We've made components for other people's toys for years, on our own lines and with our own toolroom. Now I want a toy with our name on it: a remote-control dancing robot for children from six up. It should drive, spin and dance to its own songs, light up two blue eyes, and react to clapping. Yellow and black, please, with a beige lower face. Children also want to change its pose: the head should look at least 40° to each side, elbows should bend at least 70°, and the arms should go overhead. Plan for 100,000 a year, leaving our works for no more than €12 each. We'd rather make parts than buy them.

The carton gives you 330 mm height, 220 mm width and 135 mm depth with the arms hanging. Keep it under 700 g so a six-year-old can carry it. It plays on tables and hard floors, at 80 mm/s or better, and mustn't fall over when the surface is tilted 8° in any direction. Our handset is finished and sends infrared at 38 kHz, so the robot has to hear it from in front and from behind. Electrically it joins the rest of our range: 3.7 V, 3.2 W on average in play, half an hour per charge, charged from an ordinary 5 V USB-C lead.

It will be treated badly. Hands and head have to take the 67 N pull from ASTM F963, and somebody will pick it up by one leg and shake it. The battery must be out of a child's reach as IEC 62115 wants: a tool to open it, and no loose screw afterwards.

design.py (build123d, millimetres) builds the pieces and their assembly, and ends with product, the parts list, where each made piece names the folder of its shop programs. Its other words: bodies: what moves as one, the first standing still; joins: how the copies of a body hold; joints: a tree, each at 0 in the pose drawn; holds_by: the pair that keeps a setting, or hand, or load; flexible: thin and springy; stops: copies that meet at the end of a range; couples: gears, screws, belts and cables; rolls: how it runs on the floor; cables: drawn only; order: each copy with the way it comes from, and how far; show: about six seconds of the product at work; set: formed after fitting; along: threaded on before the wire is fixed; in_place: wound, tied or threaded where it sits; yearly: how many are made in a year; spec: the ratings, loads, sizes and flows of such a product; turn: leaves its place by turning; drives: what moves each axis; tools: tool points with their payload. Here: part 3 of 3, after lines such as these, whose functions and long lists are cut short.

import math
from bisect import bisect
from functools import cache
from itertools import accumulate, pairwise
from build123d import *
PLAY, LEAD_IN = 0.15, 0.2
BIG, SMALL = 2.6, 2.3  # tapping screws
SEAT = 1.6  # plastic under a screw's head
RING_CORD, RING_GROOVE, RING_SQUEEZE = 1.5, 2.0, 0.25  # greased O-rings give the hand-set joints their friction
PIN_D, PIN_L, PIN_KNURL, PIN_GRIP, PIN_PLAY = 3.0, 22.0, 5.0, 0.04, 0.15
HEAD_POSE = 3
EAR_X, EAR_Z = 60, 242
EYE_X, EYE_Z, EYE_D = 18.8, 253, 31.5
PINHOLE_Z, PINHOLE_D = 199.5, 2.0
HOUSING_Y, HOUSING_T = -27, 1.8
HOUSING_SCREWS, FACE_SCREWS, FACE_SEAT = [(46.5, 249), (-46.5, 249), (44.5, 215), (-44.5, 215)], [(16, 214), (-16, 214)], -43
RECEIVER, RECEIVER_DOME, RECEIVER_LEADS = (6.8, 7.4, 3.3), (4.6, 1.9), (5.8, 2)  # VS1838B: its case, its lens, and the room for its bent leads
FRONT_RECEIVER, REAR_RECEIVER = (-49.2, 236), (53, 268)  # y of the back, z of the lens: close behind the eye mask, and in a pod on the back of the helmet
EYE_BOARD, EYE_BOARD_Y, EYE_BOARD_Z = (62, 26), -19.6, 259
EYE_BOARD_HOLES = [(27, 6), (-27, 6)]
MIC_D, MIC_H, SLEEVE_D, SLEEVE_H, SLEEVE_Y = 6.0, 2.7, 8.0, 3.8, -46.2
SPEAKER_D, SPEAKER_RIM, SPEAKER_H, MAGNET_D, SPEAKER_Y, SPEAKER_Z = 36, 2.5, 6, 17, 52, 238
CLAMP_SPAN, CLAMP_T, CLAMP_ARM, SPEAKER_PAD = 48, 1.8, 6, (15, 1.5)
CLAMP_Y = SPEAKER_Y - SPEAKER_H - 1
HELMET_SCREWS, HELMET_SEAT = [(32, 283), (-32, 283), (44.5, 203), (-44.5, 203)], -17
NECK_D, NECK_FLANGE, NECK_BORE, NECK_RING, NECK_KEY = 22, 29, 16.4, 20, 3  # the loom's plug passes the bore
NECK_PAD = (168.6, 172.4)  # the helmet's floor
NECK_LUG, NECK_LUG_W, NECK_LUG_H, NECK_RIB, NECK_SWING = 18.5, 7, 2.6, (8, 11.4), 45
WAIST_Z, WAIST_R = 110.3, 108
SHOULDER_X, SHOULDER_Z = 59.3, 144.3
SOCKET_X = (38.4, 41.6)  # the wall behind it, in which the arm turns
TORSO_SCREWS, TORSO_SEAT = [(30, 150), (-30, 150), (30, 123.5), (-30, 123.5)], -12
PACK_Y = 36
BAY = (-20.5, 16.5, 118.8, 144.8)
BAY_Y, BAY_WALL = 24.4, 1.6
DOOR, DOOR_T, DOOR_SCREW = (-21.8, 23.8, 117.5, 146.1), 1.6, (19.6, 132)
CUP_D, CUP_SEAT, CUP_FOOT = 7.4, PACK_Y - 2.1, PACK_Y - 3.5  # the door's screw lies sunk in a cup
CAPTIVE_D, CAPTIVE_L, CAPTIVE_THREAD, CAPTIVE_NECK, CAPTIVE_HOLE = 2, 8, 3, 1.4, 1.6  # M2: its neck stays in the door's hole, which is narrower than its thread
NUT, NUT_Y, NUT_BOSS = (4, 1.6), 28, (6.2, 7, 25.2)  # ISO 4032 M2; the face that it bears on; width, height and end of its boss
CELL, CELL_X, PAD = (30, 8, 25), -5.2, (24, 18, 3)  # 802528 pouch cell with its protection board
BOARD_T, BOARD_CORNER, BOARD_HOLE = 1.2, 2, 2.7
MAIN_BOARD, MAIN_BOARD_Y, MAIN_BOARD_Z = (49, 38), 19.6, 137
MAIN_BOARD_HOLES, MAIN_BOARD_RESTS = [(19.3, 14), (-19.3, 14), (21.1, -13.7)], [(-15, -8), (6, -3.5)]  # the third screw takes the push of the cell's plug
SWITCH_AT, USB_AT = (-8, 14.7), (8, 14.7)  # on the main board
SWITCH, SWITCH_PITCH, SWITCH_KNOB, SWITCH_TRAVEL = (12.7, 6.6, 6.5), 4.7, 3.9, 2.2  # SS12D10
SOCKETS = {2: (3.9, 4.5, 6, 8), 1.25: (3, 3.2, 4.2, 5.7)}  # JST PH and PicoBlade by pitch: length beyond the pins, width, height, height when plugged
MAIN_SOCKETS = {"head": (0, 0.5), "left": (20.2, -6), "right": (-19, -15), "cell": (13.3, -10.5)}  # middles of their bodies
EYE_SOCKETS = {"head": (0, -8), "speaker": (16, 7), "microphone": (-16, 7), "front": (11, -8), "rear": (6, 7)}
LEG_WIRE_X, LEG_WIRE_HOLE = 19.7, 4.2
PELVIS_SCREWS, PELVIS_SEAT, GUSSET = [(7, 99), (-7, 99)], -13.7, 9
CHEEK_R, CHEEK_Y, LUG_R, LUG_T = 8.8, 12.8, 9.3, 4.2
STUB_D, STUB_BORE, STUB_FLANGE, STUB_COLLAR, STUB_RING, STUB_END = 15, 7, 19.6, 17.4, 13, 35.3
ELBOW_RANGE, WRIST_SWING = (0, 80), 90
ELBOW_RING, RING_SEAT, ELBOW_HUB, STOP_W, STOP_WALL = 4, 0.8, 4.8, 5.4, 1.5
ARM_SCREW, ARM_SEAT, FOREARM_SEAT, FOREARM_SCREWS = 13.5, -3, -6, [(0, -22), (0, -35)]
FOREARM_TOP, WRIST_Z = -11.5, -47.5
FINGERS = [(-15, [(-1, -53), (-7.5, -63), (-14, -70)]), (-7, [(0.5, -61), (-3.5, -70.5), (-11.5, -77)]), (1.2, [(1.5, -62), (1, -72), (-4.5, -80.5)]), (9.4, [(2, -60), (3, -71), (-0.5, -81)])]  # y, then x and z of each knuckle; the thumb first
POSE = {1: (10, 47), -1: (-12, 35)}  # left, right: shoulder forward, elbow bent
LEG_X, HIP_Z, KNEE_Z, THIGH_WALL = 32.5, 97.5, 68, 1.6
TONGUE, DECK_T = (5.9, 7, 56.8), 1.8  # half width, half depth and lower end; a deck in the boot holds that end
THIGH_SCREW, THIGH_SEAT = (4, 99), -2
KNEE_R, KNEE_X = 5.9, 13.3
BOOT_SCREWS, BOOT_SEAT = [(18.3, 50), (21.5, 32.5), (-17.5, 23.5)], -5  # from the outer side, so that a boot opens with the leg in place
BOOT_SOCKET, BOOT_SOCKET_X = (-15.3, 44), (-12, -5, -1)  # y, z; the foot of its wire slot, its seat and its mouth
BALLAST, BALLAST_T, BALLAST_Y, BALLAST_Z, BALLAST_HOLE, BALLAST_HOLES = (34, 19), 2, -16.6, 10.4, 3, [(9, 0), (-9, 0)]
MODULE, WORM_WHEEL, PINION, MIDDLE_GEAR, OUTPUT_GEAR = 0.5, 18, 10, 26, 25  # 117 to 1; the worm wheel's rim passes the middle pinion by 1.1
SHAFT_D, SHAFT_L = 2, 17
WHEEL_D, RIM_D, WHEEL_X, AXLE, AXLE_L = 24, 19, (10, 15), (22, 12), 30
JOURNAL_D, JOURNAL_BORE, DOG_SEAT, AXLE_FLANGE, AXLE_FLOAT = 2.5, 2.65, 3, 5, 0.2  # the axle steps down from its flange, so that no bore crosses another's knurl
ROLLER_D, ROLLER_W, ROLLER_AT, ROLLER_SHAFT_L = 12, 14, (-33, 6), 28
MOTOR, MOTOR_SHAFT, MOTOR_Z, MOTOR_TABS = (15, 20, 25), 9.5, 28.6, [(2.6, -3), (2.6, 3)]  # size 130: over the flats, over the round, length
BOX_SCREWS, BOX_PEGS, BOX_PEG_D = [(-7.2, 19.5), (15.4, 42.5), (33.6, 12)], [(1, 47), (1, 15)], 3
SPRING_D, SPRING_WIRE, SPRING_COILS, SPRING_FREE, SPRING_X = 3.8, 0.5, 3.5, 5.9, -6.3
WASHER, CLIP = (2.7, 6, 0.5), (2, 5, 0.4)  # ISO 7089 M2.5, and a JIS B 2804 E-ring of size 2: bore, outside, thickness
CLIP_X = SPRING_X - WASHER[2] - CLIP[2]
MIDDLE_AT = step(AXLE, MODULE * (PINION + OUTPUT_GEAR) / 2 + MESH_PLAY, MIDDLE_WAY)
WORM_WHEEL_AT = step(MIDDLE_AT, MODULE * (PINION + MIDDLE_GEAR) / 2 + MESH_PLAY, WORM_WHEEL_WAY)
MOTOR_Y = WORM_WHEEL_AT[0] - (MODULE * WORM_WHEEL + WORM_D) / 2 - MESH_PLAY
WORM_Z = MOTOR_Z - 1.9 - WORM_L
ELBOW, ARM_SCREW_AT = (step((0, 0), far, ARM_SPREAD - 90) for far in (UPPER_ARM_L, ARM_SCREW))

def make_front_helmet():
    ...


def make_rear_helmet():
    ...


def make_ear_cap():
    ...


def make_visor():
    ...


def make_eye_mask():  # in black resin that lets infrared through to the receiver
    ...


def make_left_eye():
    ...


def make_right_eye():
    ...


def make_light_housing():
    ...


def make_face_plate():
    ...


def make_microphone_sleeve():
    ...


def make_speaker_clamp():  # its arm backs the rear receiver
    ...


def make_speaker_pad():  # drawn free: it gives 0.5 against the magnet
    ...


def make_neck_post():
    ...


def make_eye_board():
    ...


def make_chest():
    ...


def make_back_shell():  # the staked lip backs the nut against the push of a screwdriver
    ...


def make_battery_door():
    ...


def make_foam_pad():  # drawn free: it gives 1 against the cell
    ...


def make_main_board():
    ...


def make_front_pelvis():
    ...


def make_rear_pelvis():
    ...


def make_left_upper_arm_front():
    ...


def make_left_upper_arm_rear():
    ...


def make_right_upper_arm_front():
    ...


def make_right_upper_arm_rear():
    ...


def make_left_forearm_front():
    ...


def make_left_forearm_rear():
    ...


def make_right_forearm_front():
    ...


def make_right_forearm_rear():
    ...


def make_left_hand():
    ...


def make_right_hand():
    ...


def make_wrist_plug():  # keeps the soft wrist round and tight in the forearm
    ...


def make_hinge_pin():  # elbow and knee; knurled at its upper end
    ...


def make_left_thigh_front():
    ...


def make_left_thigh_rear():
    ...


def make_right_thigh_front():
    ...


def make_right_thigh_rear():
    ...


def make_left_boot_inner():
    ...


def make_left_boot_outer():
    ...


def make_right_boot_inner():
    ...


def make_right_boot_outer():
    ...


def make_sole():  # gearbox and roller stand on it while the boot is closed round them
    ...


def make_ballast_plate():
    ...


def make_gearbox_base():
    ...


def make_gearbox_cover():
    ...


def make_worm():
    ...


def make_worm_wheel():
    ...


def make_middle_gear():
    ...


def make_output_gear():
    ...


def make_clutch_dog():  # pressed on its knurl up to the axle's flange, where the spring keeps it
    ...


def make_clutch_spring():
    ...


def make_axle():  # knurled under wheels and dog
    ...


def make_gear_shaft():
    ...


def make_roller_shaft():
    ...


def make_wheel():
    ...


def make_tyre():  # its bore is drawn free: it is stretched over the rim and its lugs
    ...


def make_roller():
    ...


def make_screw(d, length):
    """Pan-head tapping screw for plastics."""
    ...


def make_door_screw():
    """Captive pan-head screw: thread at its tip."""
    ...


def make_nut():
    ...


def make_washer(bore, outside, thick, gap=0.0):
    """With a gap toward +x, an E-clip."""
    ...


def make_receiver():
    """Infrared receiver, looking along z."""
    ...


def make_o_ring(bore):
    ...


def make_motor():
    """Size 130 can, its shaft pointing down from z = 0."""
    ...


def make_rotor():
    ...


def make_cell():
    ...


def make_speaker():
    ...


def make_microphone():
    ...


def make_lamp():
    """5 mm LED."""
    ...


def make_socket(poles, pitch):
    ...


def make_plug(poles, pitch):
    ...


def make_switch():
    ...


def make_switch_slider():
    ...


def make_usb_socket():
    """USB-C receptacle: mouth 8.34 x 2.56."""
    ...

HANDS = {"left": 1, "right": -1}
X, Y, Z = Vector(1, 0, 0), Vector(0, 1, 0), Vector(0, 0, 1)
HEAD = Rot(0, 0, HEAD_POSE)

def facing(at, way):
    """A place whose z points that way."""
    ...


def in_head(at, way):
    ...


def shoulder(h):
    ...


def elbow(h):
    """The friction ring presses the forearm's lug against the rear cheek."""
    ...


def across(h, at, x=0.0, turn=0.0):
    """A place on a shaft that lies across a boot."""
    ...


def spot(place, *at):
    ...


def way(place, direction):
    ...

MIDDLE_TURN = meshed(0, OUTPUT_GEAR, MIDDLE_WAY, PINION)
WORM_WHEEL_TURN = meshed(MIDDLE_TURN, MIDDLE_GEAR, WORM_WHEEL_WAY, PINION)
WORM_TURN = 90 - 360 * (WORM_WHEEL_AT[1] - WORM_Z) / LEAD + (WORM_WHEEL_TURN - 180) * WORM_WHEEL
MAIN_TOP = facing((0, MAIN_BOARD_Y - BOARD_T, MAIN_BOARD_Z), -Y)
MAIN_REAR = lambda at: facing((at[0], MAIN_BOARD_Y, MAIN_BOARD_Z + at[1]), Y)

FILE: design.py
EYE_REAR = lambda at: in_head((at[0], EYE_BOARD_Y + BOARD_T, EYE_BOARD_Z + at[1]), Y) * Rot(0, 0, 180)  # pin 1 of these sockets lies toward +x
LOOM_PORTS = [MAIN_TOP * Pos(MAIN_SOCKETS["head"]), EYE_REAR(EYE_SOCKETS["head"])]
MOTOR_PORTS = [MAIN_TOP * Pos(MAIN_SOCKETS[name]) for name in HANDS]
SOUND_PORTS = [EYE_REAR(EYE_SOCKETS[name]) for name in ("speaker", "microphone")]
RECEIVER_PORTS = [EYE_REAR(EYE_SOCKETS[name]) for name in ("front", "rear")]
RECEIVERS = [((0, *FRONT_RECEIVER), -Y), ((0, *REAR_RECEIVER), Y)]
BOOT_PORTS = [facing((h * (LEG_X + BOOT_SOCKET_X[1]), *BOOT_SOCKET), X * h) * Rot(0, 0, 90) for h in HANDS.values()]
CELL_PORT = MAIN_REAR(MAIN_SOCKETS["cell"]) * Rot(0, 0, 90)
CELL_AT = (CELL_X, BAY_Y + CELL[1] / 2, (BAY[2] + BAY[3]) / 2)
MIC_Y = SLEEVE_Y + SLEEVE_H - MIC_H - 0.1

if __name__ == "__main__":
    big, long, small, short = make_screw(BIG, 8), make_screw(BIG, 10), make_screw(SMALL, 8), make_screw(SMALL, 6)
    ear, lamp, pin, sole, ballast = make_ear_cap(), make_lamp(), make_hinge_pin(), make_sole(), make_ballast_plate()
    base, cover, motor, rotor, worm = make_gearbox_base(), make_gearbox_cover(), make_motor(), make_rotor(), make_worm()
    worm_wheel, middle_gear, output_gear, dog = make_worm_wheel(), make_middle_gear(), make_output_gear(), make_clutch_dog()
    washer, clip, receiver = make_washer(*WASHER), make_washer(*CLIP, gap=1.7), make_receiver()
    spring, axle, wheel, tyre, roller = make_clutch_spring(), make_axle(), make_wheel(), make_tyre(), make_roller()
    shaft, roller_shaft = make_gear_shaft(), make_roller_shaft()
    shoulder_ring, elbow_ring, wrist_plug = make_o_ring(STUB_RING), make_o_ring(ELBOW_RING), make_wrist_plug()
    loom_socket, loom_plug, sound_socket, sound_plug = make_socket(9, 1.25), make_plug(9, 1.25), make_socket(2, 1.25), make_plug(2, 1.25)
    motor_socket, motor_plug, receiver_socket, receiver_plug = make_socket(2, 2), make_plug(2, 2), make_socket(3, 1.25), make_plug(3, 1.25)
    hands = HANDS.values()
    wheels = [facing((h * LEG_X + s * WHEEL_X[0], *AXLE), X * s) for h in hands for s in (1, -1)]
    assembly = Compound(children=[
        Pos() * make_chest(),  # Chest-1
        Pos() * make_back_shell(),  # Back shell-1
        Pos() * make_battery_door(),  # Battery door-1
        facing((CELL_X, PACK_Y - DOOR_T, CELL_AT[2]), -Y) * make_foam_pad(),  # Foam pad-1
        Pos(CELL_AT) * make_cell(),  # Cell-1
        facing((0, MAIN_BOARD_Y, MAIN_BOARD_Z), -Y) * make_main_board(),  # Main board-1
        MAIN_REAR(SWITCH_AT) * make_switch(),  # Switch-1
        MAIN_REAR(SWITCH_AT) * Pos(-SWITCH_TRAVEL / 2, 0, 0) * make_switch_slider(),  # Switch slider-1
        MAIN_REAR(USB_AT) * make_usb_socket(),  # USB socket-1
        CELL_PORT * make_socket(3, 2),  # Cell socket-1
        CELL_PORT * make_plug(3, 2),  # Cell plug-1
        *[port * motor_socket for port in MOTOR_PORTS],  # Motor socket
        *[port * motor_socket for port in BOOT_PORTS],  # Boot socket
        *[port * motor_plug for port in MOTOR_PORTS + BOOT_PORTS],  # Motor plug
        *[port * loom_socket for port in LOOM_PORTS],  # Loom socket
        *[port * loom_plug for port in LOOM_PORTS],  # Loom plug
        *[port * sound_socket for port in SOUND_PORTS],  # Sound socket
        *[port * sound_plug for port in SOUND_PORTS],  # Sound plug
        *[port * receiver_socket for port in RECEIVER_PORTS],  # Receiver socket
        *[port * receiver_plug for port in RECEIVER_PORTS],  # Receiver plug
        *[in_head(at, look) * receiver for at, look in RECEIVERS],  # Receiver
        Pos() * make_front_pelvis(),  # Front pelvis-1
        Pos() * make_rear_pelvis(),  # Rear pelvis-1
        Pos() * make_neck_post(),  # Neck post-1
        Pos(0, 0, sum(NECK_PAD) / 2) * make_o_ring(NECK_RING),  # Neck ring-1
        HEAD * make_front_helmet(),  # Front helmet-1
        HEAD * make_rear_helmet(),  # Rear helmet-1
        *[HEAD * Location(Plane((0, 0, EAR_Z), Y * h, X * h)) * ear for h in hands],  # Ear cap
        HEAD * make_visor(),  # Visor-1
        HEAD * make_eye_mask(),  # Eye mask-1
        HEAD * make_left_eye(),  # Left eye-1
        HEAD * make_right_eye(),  # Right eye-1
        HEAD * make_light_housing(),  # Light housing-1
        in_head((0, EYE_BOARD_Y + BOARD_T, EYE_BOARD_Z), -Y) * make_eye_board(),  # Eye board-1
        *[in_head((h * EYE_X, EYE_BOARD_Y, EYE_Z), -Y) * lamp for h in hands],  # Eye lamp
        HEAD * make_face_plate(),  # Face plate-1
        in_head((0, SLEEVE_Y, PINHOLE_Z), Y) * make_microphone_sleeve(),  # Microphone sleeve-1
        in_head((0, MIC_Y, PINHOLE_Z), Y) * make_microphone(),  # Microphone-1
        in_head((0, SPEAKER_Y, SPEAKER_Z), -Y) * make_speaker(),  # Speaker-1
        in_head((0, CLAMP_Y, SPEAKER_Z), Y) * make_speaker_clamp(),  # Speaker clamp-1
        in_head((0, CLAMP_Y, SPEAKER_Z), Y) * make_speaker_pad(),  # Speaker pad-1
        shoulder(1) * make_left_upper_arm_front(),  # Left upper arm front-1
        shoulder(1) * make_left_upper_arm_rear(),  # Left upper arm rear-1
        shoulder(-1) * make_right_upper_arm_front(),  # Right upper arm front-1
        shoulder(-1) * make_right_upper_arm_rear(),  # Right upper arm rear-1
        elbow(1) * make_left_forearm_front(),  # Left forearm front-1
        elbow(1) * make_left_forearm_rear(),  # Left forearm rear-1
        elbow(-1) * make_right_forearm_front(),  # Right forearm front-1
        elbow(-1) * make_right_forearm_rear(),  # Right forearm rear-1
        elbow(1) * make_left_hand(),  # Left hand-1
        elbow(-1) * make_right_hand(),  # Right hand-1
        *[elbow(h) * wrist_plug for h in hands],  # Wrist plug
        *[facing((h * sum(SOCKET_X) / 2, 0, SHOULDER_Z), X) * shoulder_ring for h in hands],  # Shoulder ring
        *[elbow(h) * facing((0, RING_SEAT / 2 - PLAY - LUG_T, 0), Y) * elbow_ring for h in hands],  # Elbow ring
        *[elbow(h) * facing((0, CHEEK_Y - 0.8 - PIN_L - PLAY, 0), Y) * pin for h in hands],  # Hinge pin
        *[facing((h * (LEG_X + PIN_L - KNEE_X + 1.5), 0, KNEE_Z), X * -h) * pin for h in hands],  # Hinge pin
        Pos(LEG_X, 0, 0) * make_left_thigh_front(),  # Left thigh front-1
        Pos(LEG_X, 0, 0) * make_left_thigh_rear(),  # Left thigh rear-1
        Pos(-LEG_X, 0, 0) * make_right_thigh_front(),  # Right thigh front-1
        Pos(-LEG_X, 0, 0) * make_right_thigh_rear(),  # Right thigh rear-1
        Pos(LEG_X, 0, 0) * make_left_boot_inner(),  # Left boot inner-1
        Pos(LEG_X, 0, 0) * make_left_boot_outer(),  # Left boot outer-1
        Pos(-LEG_X, 0, 0) * make_right_boot_inner(),  # Right boot inner-1
        Pos(-LEG_X, 0, 0) * make_right_boot_outer(),  # Right boot outer-1
        *[Pos(h * LEG_X, 0, 0) * sole for h in hands],  # Sole
        *[Pos(h * LEG_X, BALLAST_Y, BALLAST_Z + k * BALLAST_T) * ballast for h in hands for k in (0, 1)],  # Ballast plate
        *[Pos(h * LEG_X, 0, 0) * base for h in hands],  # Gearbox base
        *[Pos(h * LEG_X, 0, 0) * cover for h in hands],  # Gearbox cover
        *[Pos(h * LEG_X, MOTOR_Y, MOTOR_Z) * motor for h in hands],  # Motor
        *[Pos(h * LEG_X, MOTOR_Y, MOTOR_Z) * rotor for h in hands],  # Motor rotor
        *[Pos(h * LEG_X, MOTOR_Y, WORM_Z) * Rot(0, 0, WORM_TURN) * worm for h in hands],  # Worm
        *[across(h, at, -SHAFT_L / 2) * shaft for h in hands for at in (WORM_WHEEL_AT, MIDDLE_AT)],  # Gear shaft
        *[across(h, WORM_WHEEL_AT, 0, WORM_WHEEL_TURN) * worm_wheel for h in hands],  # Worm wheel
        *[across(h, MIDDLE_AT, 0, MIDDLE_TURN) * middle_gear for h in hands],  # Middle gear
        *[across(h, AXLE) * output_gear for h in hands],  # Output gear
        *[across(h, AXLE) * dog for h in hands],  # Clutch dog
        *[across(h, AXLE, SPRING_X) * spring for h in hands],  # Clutch spring
        *[across(h, AXLE, SPRING_X - WASHER[2]) * washer for h in hands],  # Spring washer
        *[across(h, AXLE, CLIP_X) * clip for h in hands],  # Axle clip
        *[across(h, AXLE) * axle for h in hands],  # Axle
        *[place * wheel for place in wheels],  # Wheel
        *[place * tyre for place in wheels],  # Tyre
        *[across(h, ROLLER_AT) * roller for h in hands],  # Roller
        *[across(h, ROLLER_AT, -ROLLER_SHAFT_L / 2) * roller_shaft for h in hands],  # Roller shaft
        *[in_head((x, HELMET_SEAT + SEAT, z), Y) * big for x, z in HELMET_SCREWS],  # Shell screw
        *[in_head((x, HOUSING_Y + HOUSING_T, z), Y) * big for x, z in HOUSING_SCREWS],  # Shell screw
        *[facing((x, TORSO_SEAT + SEAT, z), Y) * big for x, z in TORSO_SCREWS],  # Shell screw
        *[facing((x, PELVIS_SEAT + SEAT, z), Y) * long for x, z in PELVIS_SCREWS],  # Pelvis screw
        *[facing((h * (LEG_X + BOOT_SEAT + SEAT), *at), X * h) * big for h in hands for at in BOOT_SCREWS],  # Shell screw
        *[Pos(h * LEG_X + x, BALLAST_Y + y, BALLAST_Z + 2 * BALLAST_T) * long for h in hands for x, y in BALLAST_HOLES],  # Ballast screw
        *[in_head((x, FACE_SEAT + SEAT, z), Y) * small for x, z in FACE_SCREWS],  # Limb screw

        *[in_head((h * CLAMP_SPAN / 2, CLAMP_Y - CLAMP_T, SPEAKER_Z), -Y) * small for h in hands],  # Limb screw
        *[shoulder(h) * facing((h * ARM_SCREW_AT[0], ARM_SEAT + SEAT, ARM_SCREW_AT[1]), Y) * small for h in hands],  # Limb screw
        *[elbow(h) * facing((x, FOREARM_SEAT + SEAT, z), Y) * small for h in hands for x, z in FOREARM_SCREWS],  # Limb screw
        *[facing((h * (LEG_X + THIGH_SCREW[0]), THIGH_SEAT + SEAT, THIGH_SCREW[1]), Y) * small for h in hands],  # Limb screw
        *[across(h, at, SEAT) * small for h in hands for at in BOX_SCREWS],  # Limb screw
        facing((DOOR_SCREW[0], CUP_SEAT, DOOR_SCREW[1]), Y) * make_door_screw(),  # Door screw-1
        facing((DOOR_SCREW[0], NUT_Y, DOOR_SCREW[1]), -Y) * Rot(0, 0, 30) * make_nut(),  # Door nut-1
        *[EYE_REAR(at) * short for at in EYE_BOARD_HOLES],  # Board screw
        *[MAIN_TOP * Pos(at) * short for at in MAIN_BOARD_HOLES],  # Board screw
    ])


# ---------------------------------------------------------------- The product
BLACK, YELLOW, WHITE, GEAR = "#2e2d30 plastic", "#fbe00c plastic", "white plastic", "#f1efe6 plastic"
MOTOR_NAME = "brushed DC motor size 130, 3.7 V 0.35 A, 9000 rpm at 0.6 mN m, with knurled shaft and 100 nF capacitor"
SWITCH_NAME = "slide switch SS12D10, SPDT 6 V 3 A, 8 mm knob"


def made(material, finish, *names):
    return {name: {"folder": name.lower().replace(" ", "_"), "material": material, "finish": finish} for name in names}


def bought(name, finish, material, grams):
    return {"bought": name, "finish": finish, "material": material, "grams": grams}


def halves(limb, *ends):
    return [f"{hand} {limb} {end}" for hand in ("Left", "Right") for end in ends]


def copies(name, *numbers):
    return [f"{name}-{n}" for n in numbers]


def put(names, direction=None, travel=40):
    names = [names] if isinstance(names, str) else names
    return {"put": names, "from": list(direction), "travel": travel} if direction is not None else {"put": names}


def group(name, *steps):
    return {"group": name, "steps": list(steps)}


def pin_of(port, poles, pitch, k):
    """Where wire k leaves a plug, and which way."""
    return spot(port, (k - (poles - 1) / 2) * pitch, 0, SOCKETS[pitch][-1]), way(port, Z)


def wire(d, colour, body, *points):
    return {"d": d, "finish": f"{colour} plastic", "through": [[p[2] if len(p) > 2 else body, list(p[0]), list(p[1])] for p in points]}


def under_helmet(at, direction):
    return spot(HEAD, *at), way(HEAD, direction), "head"


def into(pin):
    return pin[0], [-v for v in pin[1]]


def limbs(name, h, n):
    """Bodies, joints, joins, wires and steps of one arm and one leg; n numbers the copies that both sides have."""
    hand, bent, x = name.capitalize(), POSE[h][1], h * LEG_X
    pair = lambda piece, first=0: copies(piece, first + 2 * n - 1, first + 2 * n)
    three = lambda piece, first: copies(piece, *range(first + 3 * n - 2, first + 3 * n + 1))
    upper, fore, thighs, boots = ([f"{hand} {limb} {end}-1" for end in (("inner", "outer") if limb == "boot" else ("front", "rear"))] for limb in ("upper arm", "forearm", "thigh", "boot"))
    palm, plug, back, low = f"{hand} hand-1", f"Wrist plug-{n}", Vector(way(shoulder(h), Y)), lambda at: [x, *at]
    free = lambda body, at, axis: {"name": f"{name} {body}", "type": "hinge", "on": "trunk", "moves": f"{name} {body}", "at": at, "axis": list(axis)}
    elbow_range = [a - bent for a in ELBOW_RANGE]
    port, socket, boot_plug, (port_y, port_z) = BOOT_PORTS[n - 1], f"Boot socket-{n}", f"Motor plug-{2 + n}", BOOT_SOCKET
    over = (MOTOR_Z + MOTOR[2] + TONGUE[2]) / 2 + 0.9  # the wires' height between gearbox and deck
    pigtail = lambda s, dx, dy: (((x + dx, MOTOR_Y + dy, over), X * -h), ((x - h * 8, MOTOR_Y + dy / 2 - 2, over), X * -h - Y * 0.6), ((x - h * (11.5 + s / 2), -9, over - 1.5), -Y - Z * 0.5),
                                    ((x - h * (9.6 + s / 2), port_y + s / 2, port_z + 5), -Z), (spot(port, s, 0, 0), X * h))
    loom = lambda k, s: (pin_of(port, 2, 2, k), ((x + h * 7, port_y + s / 2, port_z + 6), Z), ((x + h * 3 + s / 2, -11, over), Y - X * h * 0.5), ((x + s / 2, -6, over), Y), ((x + s / 2, -3.2, TONGUE[2] + 3), Z), ((x + s / 2, -3.2, KNEE_Z + 3), Z),
                         ((x - h * 1.6, s * 1.2, HIP_Z - 12), Z), ((x - h * 2, s, HIP_Z - 4.5), Z), ((x - h * 6.5, s, HIP_Z), X * -h), ((h * (LEG_WIRE_X + 4.5), s, HIP_Z), X * -h), ((h * LEG_WIRE_X, s, HIP_Z + 4.5), Z),
                         ((h * LEG_WIRE_X, s, WAIST_Z + 6), Z), ((h * 14 + s, -14, 126), Z - Y), ((h * 16 + s, -9, 137), Y), into(pin_of(MOTOR_PORTS[n - 1], 2, 2, k)))
    return {
        "bodies": {
            f"{name} upper arm": [*upper, f"Shoulder ring-{n}", f"Hinge pin-{n}", f"Limb screw-{4 + n}"],
            f"{name} forearm": [*fore, f"Elbow ring-{n}", *pair("Limb screw", 6)],
            f"{name} hand": [palm, plug],
            # the output gear turns with the axle only until its clutch slips
            f"{name} wheels": [f"Axle-{n}", f"Output gear-{n}", f"Clutch dog-{n}", f"Clutch spring-{n}", f"Spring washer-{n}", f"Axle clip-{n}", *pair("Wheel"), *pair("Tyre")],
            f"{name} middle gear": [f"Middle gear-{n}"],
            f"{name} worm wheel": [f"Worm wheel-{n}"],
            f"{name} rotor": [f"Motor rotor-{n}", f"Worm-{n}"],
            f"{name} roller": [f"Roller-{n}"]},
        "joints": [
            # no wire passes the shoulder, so it has no stop to break: it turns all round, past the helmet if the elbow is straight
            {"name": f"{name} shoulder", "type": "hinge", "on": "trunk", "moves": f"{name} upper arm", "at": spot(shoulder(h), 0, 0, 0), "axis": list(-X), "after": {f"{name} elbow": elbow_range[0]}, "holds_by": [f"Shoulder ring-{n}", "Chest-1"]},
            {"name": f"{name} elbow", "type": "hinge", "on": f"{name} upper arm", "moves": f"{name} forearm", "at": spot(elbow(h), 0, 0, 0), "axis": list(back * h), "range": elbow_range, "after": {f"{name} shoulder": 70},
             "holds_by": [f"Elbow ring-{n}", upper[0]]},
            {"name": f"{name} wrist", "type": "hinge", "on": f"{name} forearm", "moves": f"{name} hand", "at": spot(elbow(h), 0, 0, WRIST_Z), "axis": way(elbow(h), Z * h), "range": [-WRIST_SWING, WRIST_SWING], "holds_by": [palm, fore[0]]},
            free("wheels", low(AXLE), X), free("middle gear", low(MIDDLE_AT), X), free("worm wheel", low(WORM_WHEEL_AT), X), free("rotor", low((MOTOR_Y, MOTOR_Z)), Z), free("roller", low(ROLLER_AT), X)],
        "stops": [
            *({"joint": f"{name} elbow", "at": a, "between": [fore[1], upper[1]]} for a in elbow_range),
            *({"joint": f"{name} wrist", "at": s * WRIST_SWING, "between": [plug, fore[1]]} for s in (1, -1))],
        "couples": [
            {"follows": f"{name} middle gear", "drive": f"{name} wheels", "ratio": -OUTPUT_GEAR / PINION, "between": [f"Middle gear-{n}", f"Output gear-{n}"]},
            {"follows": f"{name} worm wheel", "drive": f"{name} middle gear", "ratio": -MIDDLE_GEAR / PINION, "between": [f"Worm wheel-{n}", f"Middle gear-{n}"]},
            {"follows": f"{name} rotor", "drive": f"{name} worm wheel", "ratio": WORM_WHEEL, "between": [f"Worm-{n}", f"Worm wheel-{n}"]}],
        # 0.6 mN m x 117 x 38 % (greased worm 42 %, each spur stage 95 %) running; the clutch slips at the peak; 77 rpm
        "drives": [{"joint": f"{name} wheels", "by": [f"Motor-{n}", f"Motor rotor-{n}"], "rated": 0.025, "peak": 0.06, "speed": 460, "brake": False}],
        "tools": [{"on": palm, "at": spot(elbow(h), h * FINGERS[2][1][-1][0], 0, FINGERS[2][1][-1][1]), "payload_kg": 0}],
        "joins": [
            [f"Worm-{n}", f"Motor rotor-{n}", "press"], *([hub, f"Axle-{n}", "press"] for hub in (f"Clutch dog-{n}", *pair("Wheel"))), *([t, w, "press"] for t, w in zip(pair("Tyre"), pair("Wheel"))),
            [f"Hinge pin-{n}", upper[1], "press"], [f"Hinge pin-{2 + n}", boots[0], "press"], [f"Axle clip-{n}", f"Axle-{n}", "snap"], [socket, boots[0], "press"], [boot_plug, socket, "press"],
            [plug, palm, "press"], [f"Motor socket-{n}", "Main board-1", "solder"], [f"Motor plug-{n}", f"Motor socket-{n}", "press"]],
        "cables": [
            wire(0.9, colour, "trunk", *points) for k, (colour, s, tab) in enumerate(zip(("red", "black"), (-1, 1), MOTOR_TABS)) for points in (pigtail(s, *tab), loom(k, s))],
        "order": [
            group(f"{name} axle", put(f"Axle-{n}"), *(put(f"{piece}-{n}", -X) for piece in ("Clutch dog", "Output gear", "Clutch spring", "Spring washer")), put(f"Axle clip-{n}", -Y, 10)),
            group(f"{name} motor", put([f"Motor-{n}", f"Motor rotor-{n}"]), put(f"Worm-{n}", -Z, 15)),
            *(group(w.lower(), put(w), put(t, X * s, 10)) for w, t, s in zip(pair("Wheel"), pair("Tyre"), (1, -1))),
            group(f"{name} gearbox", put(f"Gearbox base-{n}"), put(pair("Gear shaft"), X), put(f"Worm wheel-{n}", X), put(f"@{name} axle", X), put(f"Middle gear-{n}", X), put(f"@{name} motor", X), put(f"Gearbox cover-{n}", X),
                  put(three("Limb screw", 12), X), *(put("@" + w.lower(), X * s, 15) for w, s in zip(pair("Wheel"), (1, -1)))),
            group(f"{name} sole", put(f"Sole-{n}"), *(put(plate, Z, 15) for plate in pair("Ballast plate")), put(pair("Ballast screw"), Z, 20)),
            group(f"{name} roller", put(f"Roller shaft-{n}"), put(f"Roller-{n}", X)),
            group(f"{name} thigh", put(thighs[0]), put(thighs[1], Y), put(f"Limb screw-{10 + n}", Y)),  # closed round the leg's loom, which hangs out of each end with its plug
            group(f"{name} leg", put(f"@{name} sole"), put(f"@{name} gearbox", Z, 70), put(f"@{name} roller", Z), put(boots[0], X * -h, 60),  # the sole's chocks and forks hold gearbox and roller for the inner half
                  put(socket, X * h), put(f"@{name} thigh", X * h, 50), put(boot_plug, X * h), put(boots[1], X * h, 60), put(three("Shell screw", 12), X * h, 50), put(f"Hinge pin-{2 + n}", X * -h)),
            group(f"{name} hand", put(palm), put(plug, way(elbow(h), Z), 15)),
            group(f"{name} forearm", put(fore[1]), put(f"@{name} hand", -back, 50), put(fore[0], -back, 50), put(pair("Limb screw", 6), back), put(f"Elbow ring-{n}", -back, 10)),
            group(f"{name} arm", put(upper[0]), put(f"@{name} forearm", back, 50), put(upper[1], back), put(f"Limb screw-{4 + n}", back), put(f"Hinge pin-{n}", back),
                  {"put": [f"Shoulder ring-{n}"], "in_place": "opened"})]}  # the ring is stretched over the flange


NECK_RANGE, NAPE = [s * NECK_SWING - HEAD_POSE for s in (-1, 1)], Vector(way(HEAD, Y))
RECEIVER_ROUTES = [[((8, -6, 242), -Z, -Y), ((0, -20, 233), -Y, X)], [((12, 10, 276), Y, -X), ((7, 44, 264), Y - X * 0.4, -X)]]  # place, heading and the way from wire to wire; the front lead makes half a twist
SIDES = [limbs(name, h, n) for n, (name, h) in enumerate(HANDS.items(), 1)]
each = lambda key: [item for side in SIDES for item in side[key]]

product = {
    "name": "Remote-controlled dancing toy robot",
    "yearly": 100000,
    "pieces": {
        **made("ABS", BLACK, "Front helmet", "Rear helmet", "Ear cap", "Speaker clamp", "Front pelvis", "Rear pelvis", *halves("boot", "inner", "outer"), "Wrist plug", "Sole", "Wheel"),
        "Back shell": {"folder": "back_shell", "material": "ABS", "finish": YELLOW, "set": True},
        **made("ABS", YELLOW, "Chest", "Battery door", *halves("thigh", "front", "rear")),
        **made("PA6-GF30", YELLOW, *halves("upper arm", "front", "rear")),  # for a pull on the hand
        **made("PA6-GF30", BLACK, *halves("forearm", "front", "rear")),
        **made("ABS", WHITE, "Light housing"),
        **made("ABS", "#fbd9a0 plastic", "Face plate"),
        **made("PC", "#202428 clear", "Visor"),
        **made("PC", "#08080a plastic", "Eye mask"),
        **made("PS", "#19b4ff plastic", "Left eye", "Right eye"),
        **made("TPE", BLACK, "Left hand", "Right hand"),
        **made("TPE", "black rubber", "Tyre"),
        **made("silicone", "black rubber", "Microphone sleeve"),
        **made("acetal (POM)", GEAR, "Gearbox base", "Gearbox cover", "Worm wheel", "Output gear", "Roller"),
        **made("acetal (POM)", BLACK, "Neck post"),
        **made("PA6", GEAR, "Worm", "Middle gear", "Clutch dog"),
        **made("cold-heading steel C10C", "nickel", "Hinge pin", "Axle", "Gear shaft", "Roller shaft"),
        **made("steel DC01", "zinc steel", "Ballast plate"),
        **made("spring steel", "steel", "Clutch spring"),
        **made("foam", "dark grey foam", "Foam pad", "Speaker pad"),
        **made("FR4", "green plastic", "Main board", "Eye board"),
        "Motor": bought(MOTOR_NAME, "zinc steel", "steel", 11),
        "Motor rotor": bought(MOTOR_NAME, "steel", "steel", 6),
        "Cell": bought("lithium polymer battery 802528, 3.7 V 550 mAh, 5 C, with protection circuit and thermistor", "aluminium", "aluminium", 12),
        "Speaker": bought("speaker 36 mm, 8 ohm 0.5 W", "zinc steel", "steel", 7),
        "Microphone": bought("electret microphone 6 x 2.7 mm, 2 V", "aluminium", "aluminium", 0.2),
        "Receiver": bought("infrared receiver VS1838B, 38 kHz, 2.7 to 5.5 V, on three wires", "black plastic", "PC", 0.4),
        "Boot socket": bought("JST PH 2-pin 2 A socket, keyed, on the motor's leads", WHITE, "PA6", 0.3),
        "Eye lamp": bought("LED 5 mm blue, 3 V 20 mA", "#19b4ff clear", "acrylic", 0.3),
        "Switch": bought(SWITCH_NAME, "steel", "steel", 0.8),
        "Switch slider": bought(SWITCH_NAME, "black plastic", "PA6", 0.2),
        "USB socket": bought("USB-C charging socket, upright, 16 pins, 5 V", "stainless steel", "stainless steel 304", 0.7),
        **{f"{use} {part}": bought(f"{series} {part}, keyed", WHITE, "PA6", 0.3) for use, series in (("Cell", "JST PH 3-pin 2 A"), ("Motor", "JST PH 2-pin 2 A"), ("Loom", "PicoBlade 9-pin 1 A"), ("Sound", "PicoBlade 2-pin 1 A"), ("Receiver", "PicoBlade 3-pin 1 A"))
           for part in ("socket", "plug")},
        "Neck ring": {"bought": f"ORING {NECK_RING}x{RING_CORD}"},
        "Shoulder ring": {"bought": f"ORING {STUB_RING}x{RING_CORD}"},
        "Elbow ring": {"bought": f"ORING {ELBOW_RING}x{RING_CORD}"},
        "Spring washer": {"bought": f"ISO7089 M{JOURNAL_D}"},
        "Axle clip": {**bought(f"E-ring JIS B 2804 size {CLIP[0]}, retaining clip", "blackened steel", "spring steel", 0.04), "flexible": True},
        "Door screw": {**bought(f"captive pan-head screw M{CAPTIVE_D}x{CAPTIVE_L} with necked shank", "zinc steel", "steel", 0.25),
                       "threads": [{"male": True, "d": CAPTIVE_D, "pitch": 0.4, "from": [0, 0, CAPTIVE_THREAD - CAPTIVE_L], "to": [0, 0, -CAPTIVE_L]}]},
        "Door nut": {"bought": f"ISO4032 M{CAPTIVE_D}"},
        "Shell screw": {"bought": f"TAPPING {BIG}x8"},
        "Pelvis screw": {"bought": f"TAPPING {BIG}x10"},
        "Ballast screw": {"bought": f"TAPPING {BIG}x10"},
        "Limb screw": {"bought": f"TAPPING {SMALL}x8"},
        "Board screw": {"bought": f"TAPPING {SMALL}x6"}},
    "bodies": {
        "trunk": ["Chest-1"],
        "head": ["Front helmet-1", "Rear helmet-1", *copies("Ear cap", 1, 2), "Visor-1", "Eye mask-1", "Left eye-1", "Right eye-1", "Light housing-1", "Eye board-1", *copies("Eye lamp", 1, 2), "Face plate-1", "Microphone sleeve-1",
                 "Microphone-1", "Speaker-1", "Speaker clamp-1", "Speaker pad-1", "Loom socket-2", "Loom plug-2", *copies("Sound socket", 1, 2), *copies("Sound plug", 1, 2), *copies("Shell screw", *range(1, 9)), *copies("Limb screw", 1, 2, 3, 4), *copies("Board screw", 1, 2),
                 *copies("Receiver", 1, 2), *copies("Receiver socket", 1, 2), *copies("Receiver plug", 1, 2)],
        "slider": ["Switch slider-1"],
        **{body: members for side in SIDES for body, members in side["bodies"].items()}},
    "joins": [
        *each("joins"), ["Foam pad-1", "Battery door-1", "glue"], ["Speaker pad-1", "Speaker clamp-1", "glue"],  # self-adhesive foam
        ["Microphone sleeve-1", "Face plate-1", "press"], ["Microphone-1", "Microphone sleeve-1", "press"],
        ["Receiver-1", "Light housing-1", "press"], ["Receiver-2", "Rear helmet-1", "press"], ["Door nut-1", "Back shell-1", "stake"],
        *([part, "Main board-1", "solder"] for part in ("Switch-1", "USB socket-1", "Cell socket-1", "Loom socket-1")),
        *([part, "Eye board-1", "solder"] for part in ("Loom socket-2", *copies("Sound socket", 1, 2), *copies("Receiver socket", 1, 2), *copies("Eye lamp", 1, 2))),
        *([f"{use} plug-{n}", f"{use} socket-{n}", "press"] for use, n in (("Cell", 1), ("Loom", 1), ("Loom", 2), ("Sound", 1), ("Sound", 2), ("Receiver", 1), ("Receiver", 2)))],  # all plugs hold by their friction locks, and pull out
    "joints": [
        {"name": "neck", "type": "hinge", "on": "trunk", "moves": "head", "at": [0, 0, NECK_PAD[0]], "axis": list(Z), "range": NECK_RANGE, "holds_by": ["Neck ring-1", "Front helmet-1"]},
        {"name": "switch", "type": "slide", "on": "trunk", "moves": "slider", "at": spot(MAIN_REAR(SWITCH_AT), 0, 0, 3), "axis": list(X), "range": [0, SWITCH_TRAVEL], "holds_by": ["Switch slider-1", "Switch-1"]},
        *each("joints")],
    "stops": [{"joint": "neck", "at": a, "between": ["Neck post-1", half]} for a, half in zip(NECK_RANGE, ("Rear helmet-1", "Front helmet-1"))] + each("stops"),
    "couples": each("couples"),
    "drives": each("drives"),
    "tools": each("tools"),
    "rolls": {"along": list(-Y), "wheels": [[f"{name} {body}", f"{piece}-{k}"] for n, name in enumerate(HANDS, 1) for body, piece, k in (("wheels", "Tyre", 2 * n), ("roller", "Roller", n))]},
    # Rails: VBUS 5 V 0.3 A from the USB socket to the charger; VBAT 3.7 V from the cell (2.75 A), through a 1.1 A resettable fuse and the switch to VCC, 1.8 A at the peak; 3.3 V 30 mA from VCC for controller and memory.
    # Each motor: one bridge of the DRV8411 (1.65 to 11 V, 4 A peak), which chops starts and reversals at 0.74 A; 0.35 A running, 0.6 A when the clutch slips. The controller reads each shunt, and stops a motor that stays over 0.5 A for a second.
    # Each leg's loom, two 28 AWG wires with a plug at each end, runs from the main board through hip key, thigh and tongue to the socket of the motor's leads in the boot.
    # Head loom, nine 30 AWG wires through the neck post: VCC behind its own 0.2 A resettable fuse, two grounds, two lamps (9 to 16 mA each), infrared, amplified microphone, speaker pair (0.25 A).
    # Speaker, microphone and the front and rear receivers plug into the eye board, whose 3 V rail (5 mA) feeds the receivers and the microphone's 40 dB amplifier: it hears claps and beats.
    # Receiver leads, from pin 1 and from the left as seen on the lens: white output, black ground, red supply. The microphone's black lead is its case, on ground.
    # The switch is the stop: it cuts bridges, amplifier and controller. No brakes or encoders.
    "cables": [
        *each("cables"),
        wire(3, "grey", "trunk", pin_of(LOOM_PORTS[0], 9, 1.25, 4), ((0, 0, 151), Z), ((0, 0, NECK_PAD[1] + 4), Z), under_helmet((0, 14, 208), Z + Y * 0.4), under_helmet((0, 12, 240), Z - Y * 0.7), (*into(pin_of(LOOM_PORTS[1], 9, 1.25, 4)), "head")),
        *(wire(0.8, colour, "head", pin_of(SOUND_PORTS[0], 2, 1.25, k), under_helmet((12 - 2 * k, 20, 261), Y - Z * 0.3), under_helmet((9.5 - 4 * k, SPEAKER_Y - SPEAKER_RIM - 0.5, SPEAKER_Z + 9 + 3 * k), Y)) for k, colour in enumerate(("yellow", "black"))),
        *(wire(0.8, colour, "head", pin_of(SOUND_PORTS[1], 2, 1.25, k), under_helmet((-13.5 - 1.5 * k, 0, 247), -Z), under_helmet((-6.5 - 1.5 * k, -12, 205), -Z - Y), under_helmet((1 - 2 * k, MIC_Y + MIC_H, PINHOLE_Z), -Y)) for k, colour in enumerate(("green", "black"))),
        *(wire(0.8, colour, "head", pin_of(port, 3, 1.25, k), *(under_helmet(Vector(via) + row * 1.2 * (k - 1), heading) for via, heading, row in route), under_helmet((2.2 * (1 - k) * look.Y, at[1], at[2] - RECEIVER[1] / 2 - 0.8), look))
          for port, (at, look), route in zip(RECEIVER_PORTS, RECEIVERS, RECEIVER_ROUTES) for k, colour in enumerate(("white", "black", "red"))),
        *(wire(1.0, colour, "trunk", pin_of(CELL_PORT, 3, 2, k), ((MAIN_SOCKETS["cell"][0] + k - 0.5, 33 - 0.8 * k, 135 + 0.5 * k), Z), ((CELL_X + CELL[0] / 2, 31 - 1.5 * k, 140 + k), -X)) for k, colour in enumerate(("red", "black", "white")))],
    "order": [
        *each("order"),
        group("face", put("Face plate-1"), put("Microphone sleeve-1", NAPE, 15), put("Microphone-1", NAPE, 15)),
        group("eye board", put("Eye board-1"), put(copies("Eye lamp", 1, 2), -NAPE, 15), put(["Loom socket-2", *copies("Sound socket", 1, 2), *copies("Receiver socket", 1, 2)], NAPE, 15)),
        group("light housing", put("Light housing-1"), put("Receiver-1", -NAPE, 15)),
        group("clamp", put("Speaker clamp-1"), put("Speaker pad-1", NAPE, 10)),
        group("rear helmet", put("Rear helmet-1"), put(["Speaker-1", "Receiver-2"], -NAPE, 80), put("@clamp", -NAPE, 80), put(copies("Limb screw", 3, 4), -NAPE, 80)),
        group("neck", put("Neck post-1"), {"put": ["Neck ring-1"], "in_place": "opened"}),  # the ring is stretched over two flanges
        group("head", put("Front helmet-1"), put("Visor-1", NAPE, 70), put("Eye mask-1", NAPE, 70), put(["Left eye-1", "Right eye-1"], NAPE, 70), put("@face", NAPE, 70), put("@light housing", NAPE, 70), put(copies("Shell screw", 5, 6, 7, 8), NAPE, 50),
              put(copies("Limb screw", 1, 2), NAPE, 60), put("@eye board", NAPE), put(copies("Board screw", 1, 2), NAPE), put(["Loom plug-2", *copies("Sound plug", 1, 2), *copies("Receiver plug", 1, 2)], NAPE), put(copies("Ear cap", 1, 2), NAPE), put("@neck", NAPE),
              put("@rear helmet", NAPE, 90), put(copies("Shell screw", 1, 2, 3, 4), NAPE, 80)),
        group("main board", put("Main board-1"), put(["Switch-1", "Switch slider-1"], Y, 20), put(["USB socket-1", "Cell socket-1"], Y, 20), put(["Loom socket-1", *copies("Motor socket", 1, 2)], -Y, 15)),
        group("door", put("Battery door-1"), put("Foam pad-1", -Y, 10)),
        group("back", put("Back shell-1"), put("Door nut-1", -Y, 50), put("@main board", -Y, 60), put(copies("Board screw", 3, 4, 5), -Y, 50)),
        # the robot lies on its back: legs and head go in first, their looms drop into the open notches of the seam and are plugged in, and only then chest and pelvis close
        put("Rear pelvis-1"), put("@back", -Y, 70), put("@left leg", -Y, 90), put("@right leg", -Y, 90), put(copies("Motor plug", 1, 2), -Y, 50), put("@head", -Y, 110), put("Loom plug-1", -Y, 50),
        put("@left arm", -Y, 70), put("@right arm", -Y, 70), put("Chest-1", -Y, 90), put("Front pelvis-1", -Y, 60), put(copies("Shell screw", 9, 10, 11, 12), Y, 60), put(copies("Pelvis screw", 1, 2), Y, 60),
        put("Cell-1", Y, 20), put("Cell plug-1", Y, 25), {**put("@door", X + Y * 0.45, 30), "turn": {"at": [DOOR[0], PACK_Y - 0.6, DOOR_SCREW[1]], "axis": list(Z), "angle": 18}}, put("Door screw-1", Y, 15)],  # its thread is driven through the door once, and is then captive
    "show": [
        {"move": {"switch": SWITCH_TRAVEL}, "seconds": 0.3},
        {"light": True, "seconds": 0.3},
        {"move": {"roll": 110, "neck": 37, "left shoulder": 85, "right shoulder": -28}, "seconds": 1.3},
        {"move": {"roll": 50, "left elbow": 30, "left wrist": 80, "right elbow": -33, "right wrist": -80}, "seconds": 0.9},
        {"move": {"roll": 150, "neck": -43, "left shoulder": -40, "left elbow": -40, "right shoulder": 105, "right wrist": 80}, "seconds": 1.4},
        {"move": {"roll": 90, "neck": 0, "left shoulder": 85, "left wrist": -80, "right elbow": 38}, "seconds": 1},
        {"move": {"roll": 0, "left shoulder": 0, "left elbow": 0, "left wrist": 0, "right shoulder": 0, "right elbow": 0, "right wrist": 0}, "seconds": 1.2}],
    "spec": {"size": [200, 120, 300], "grams": 640, "volts": 3.7, "watts": 3.2, "run_hours": 0.5}}
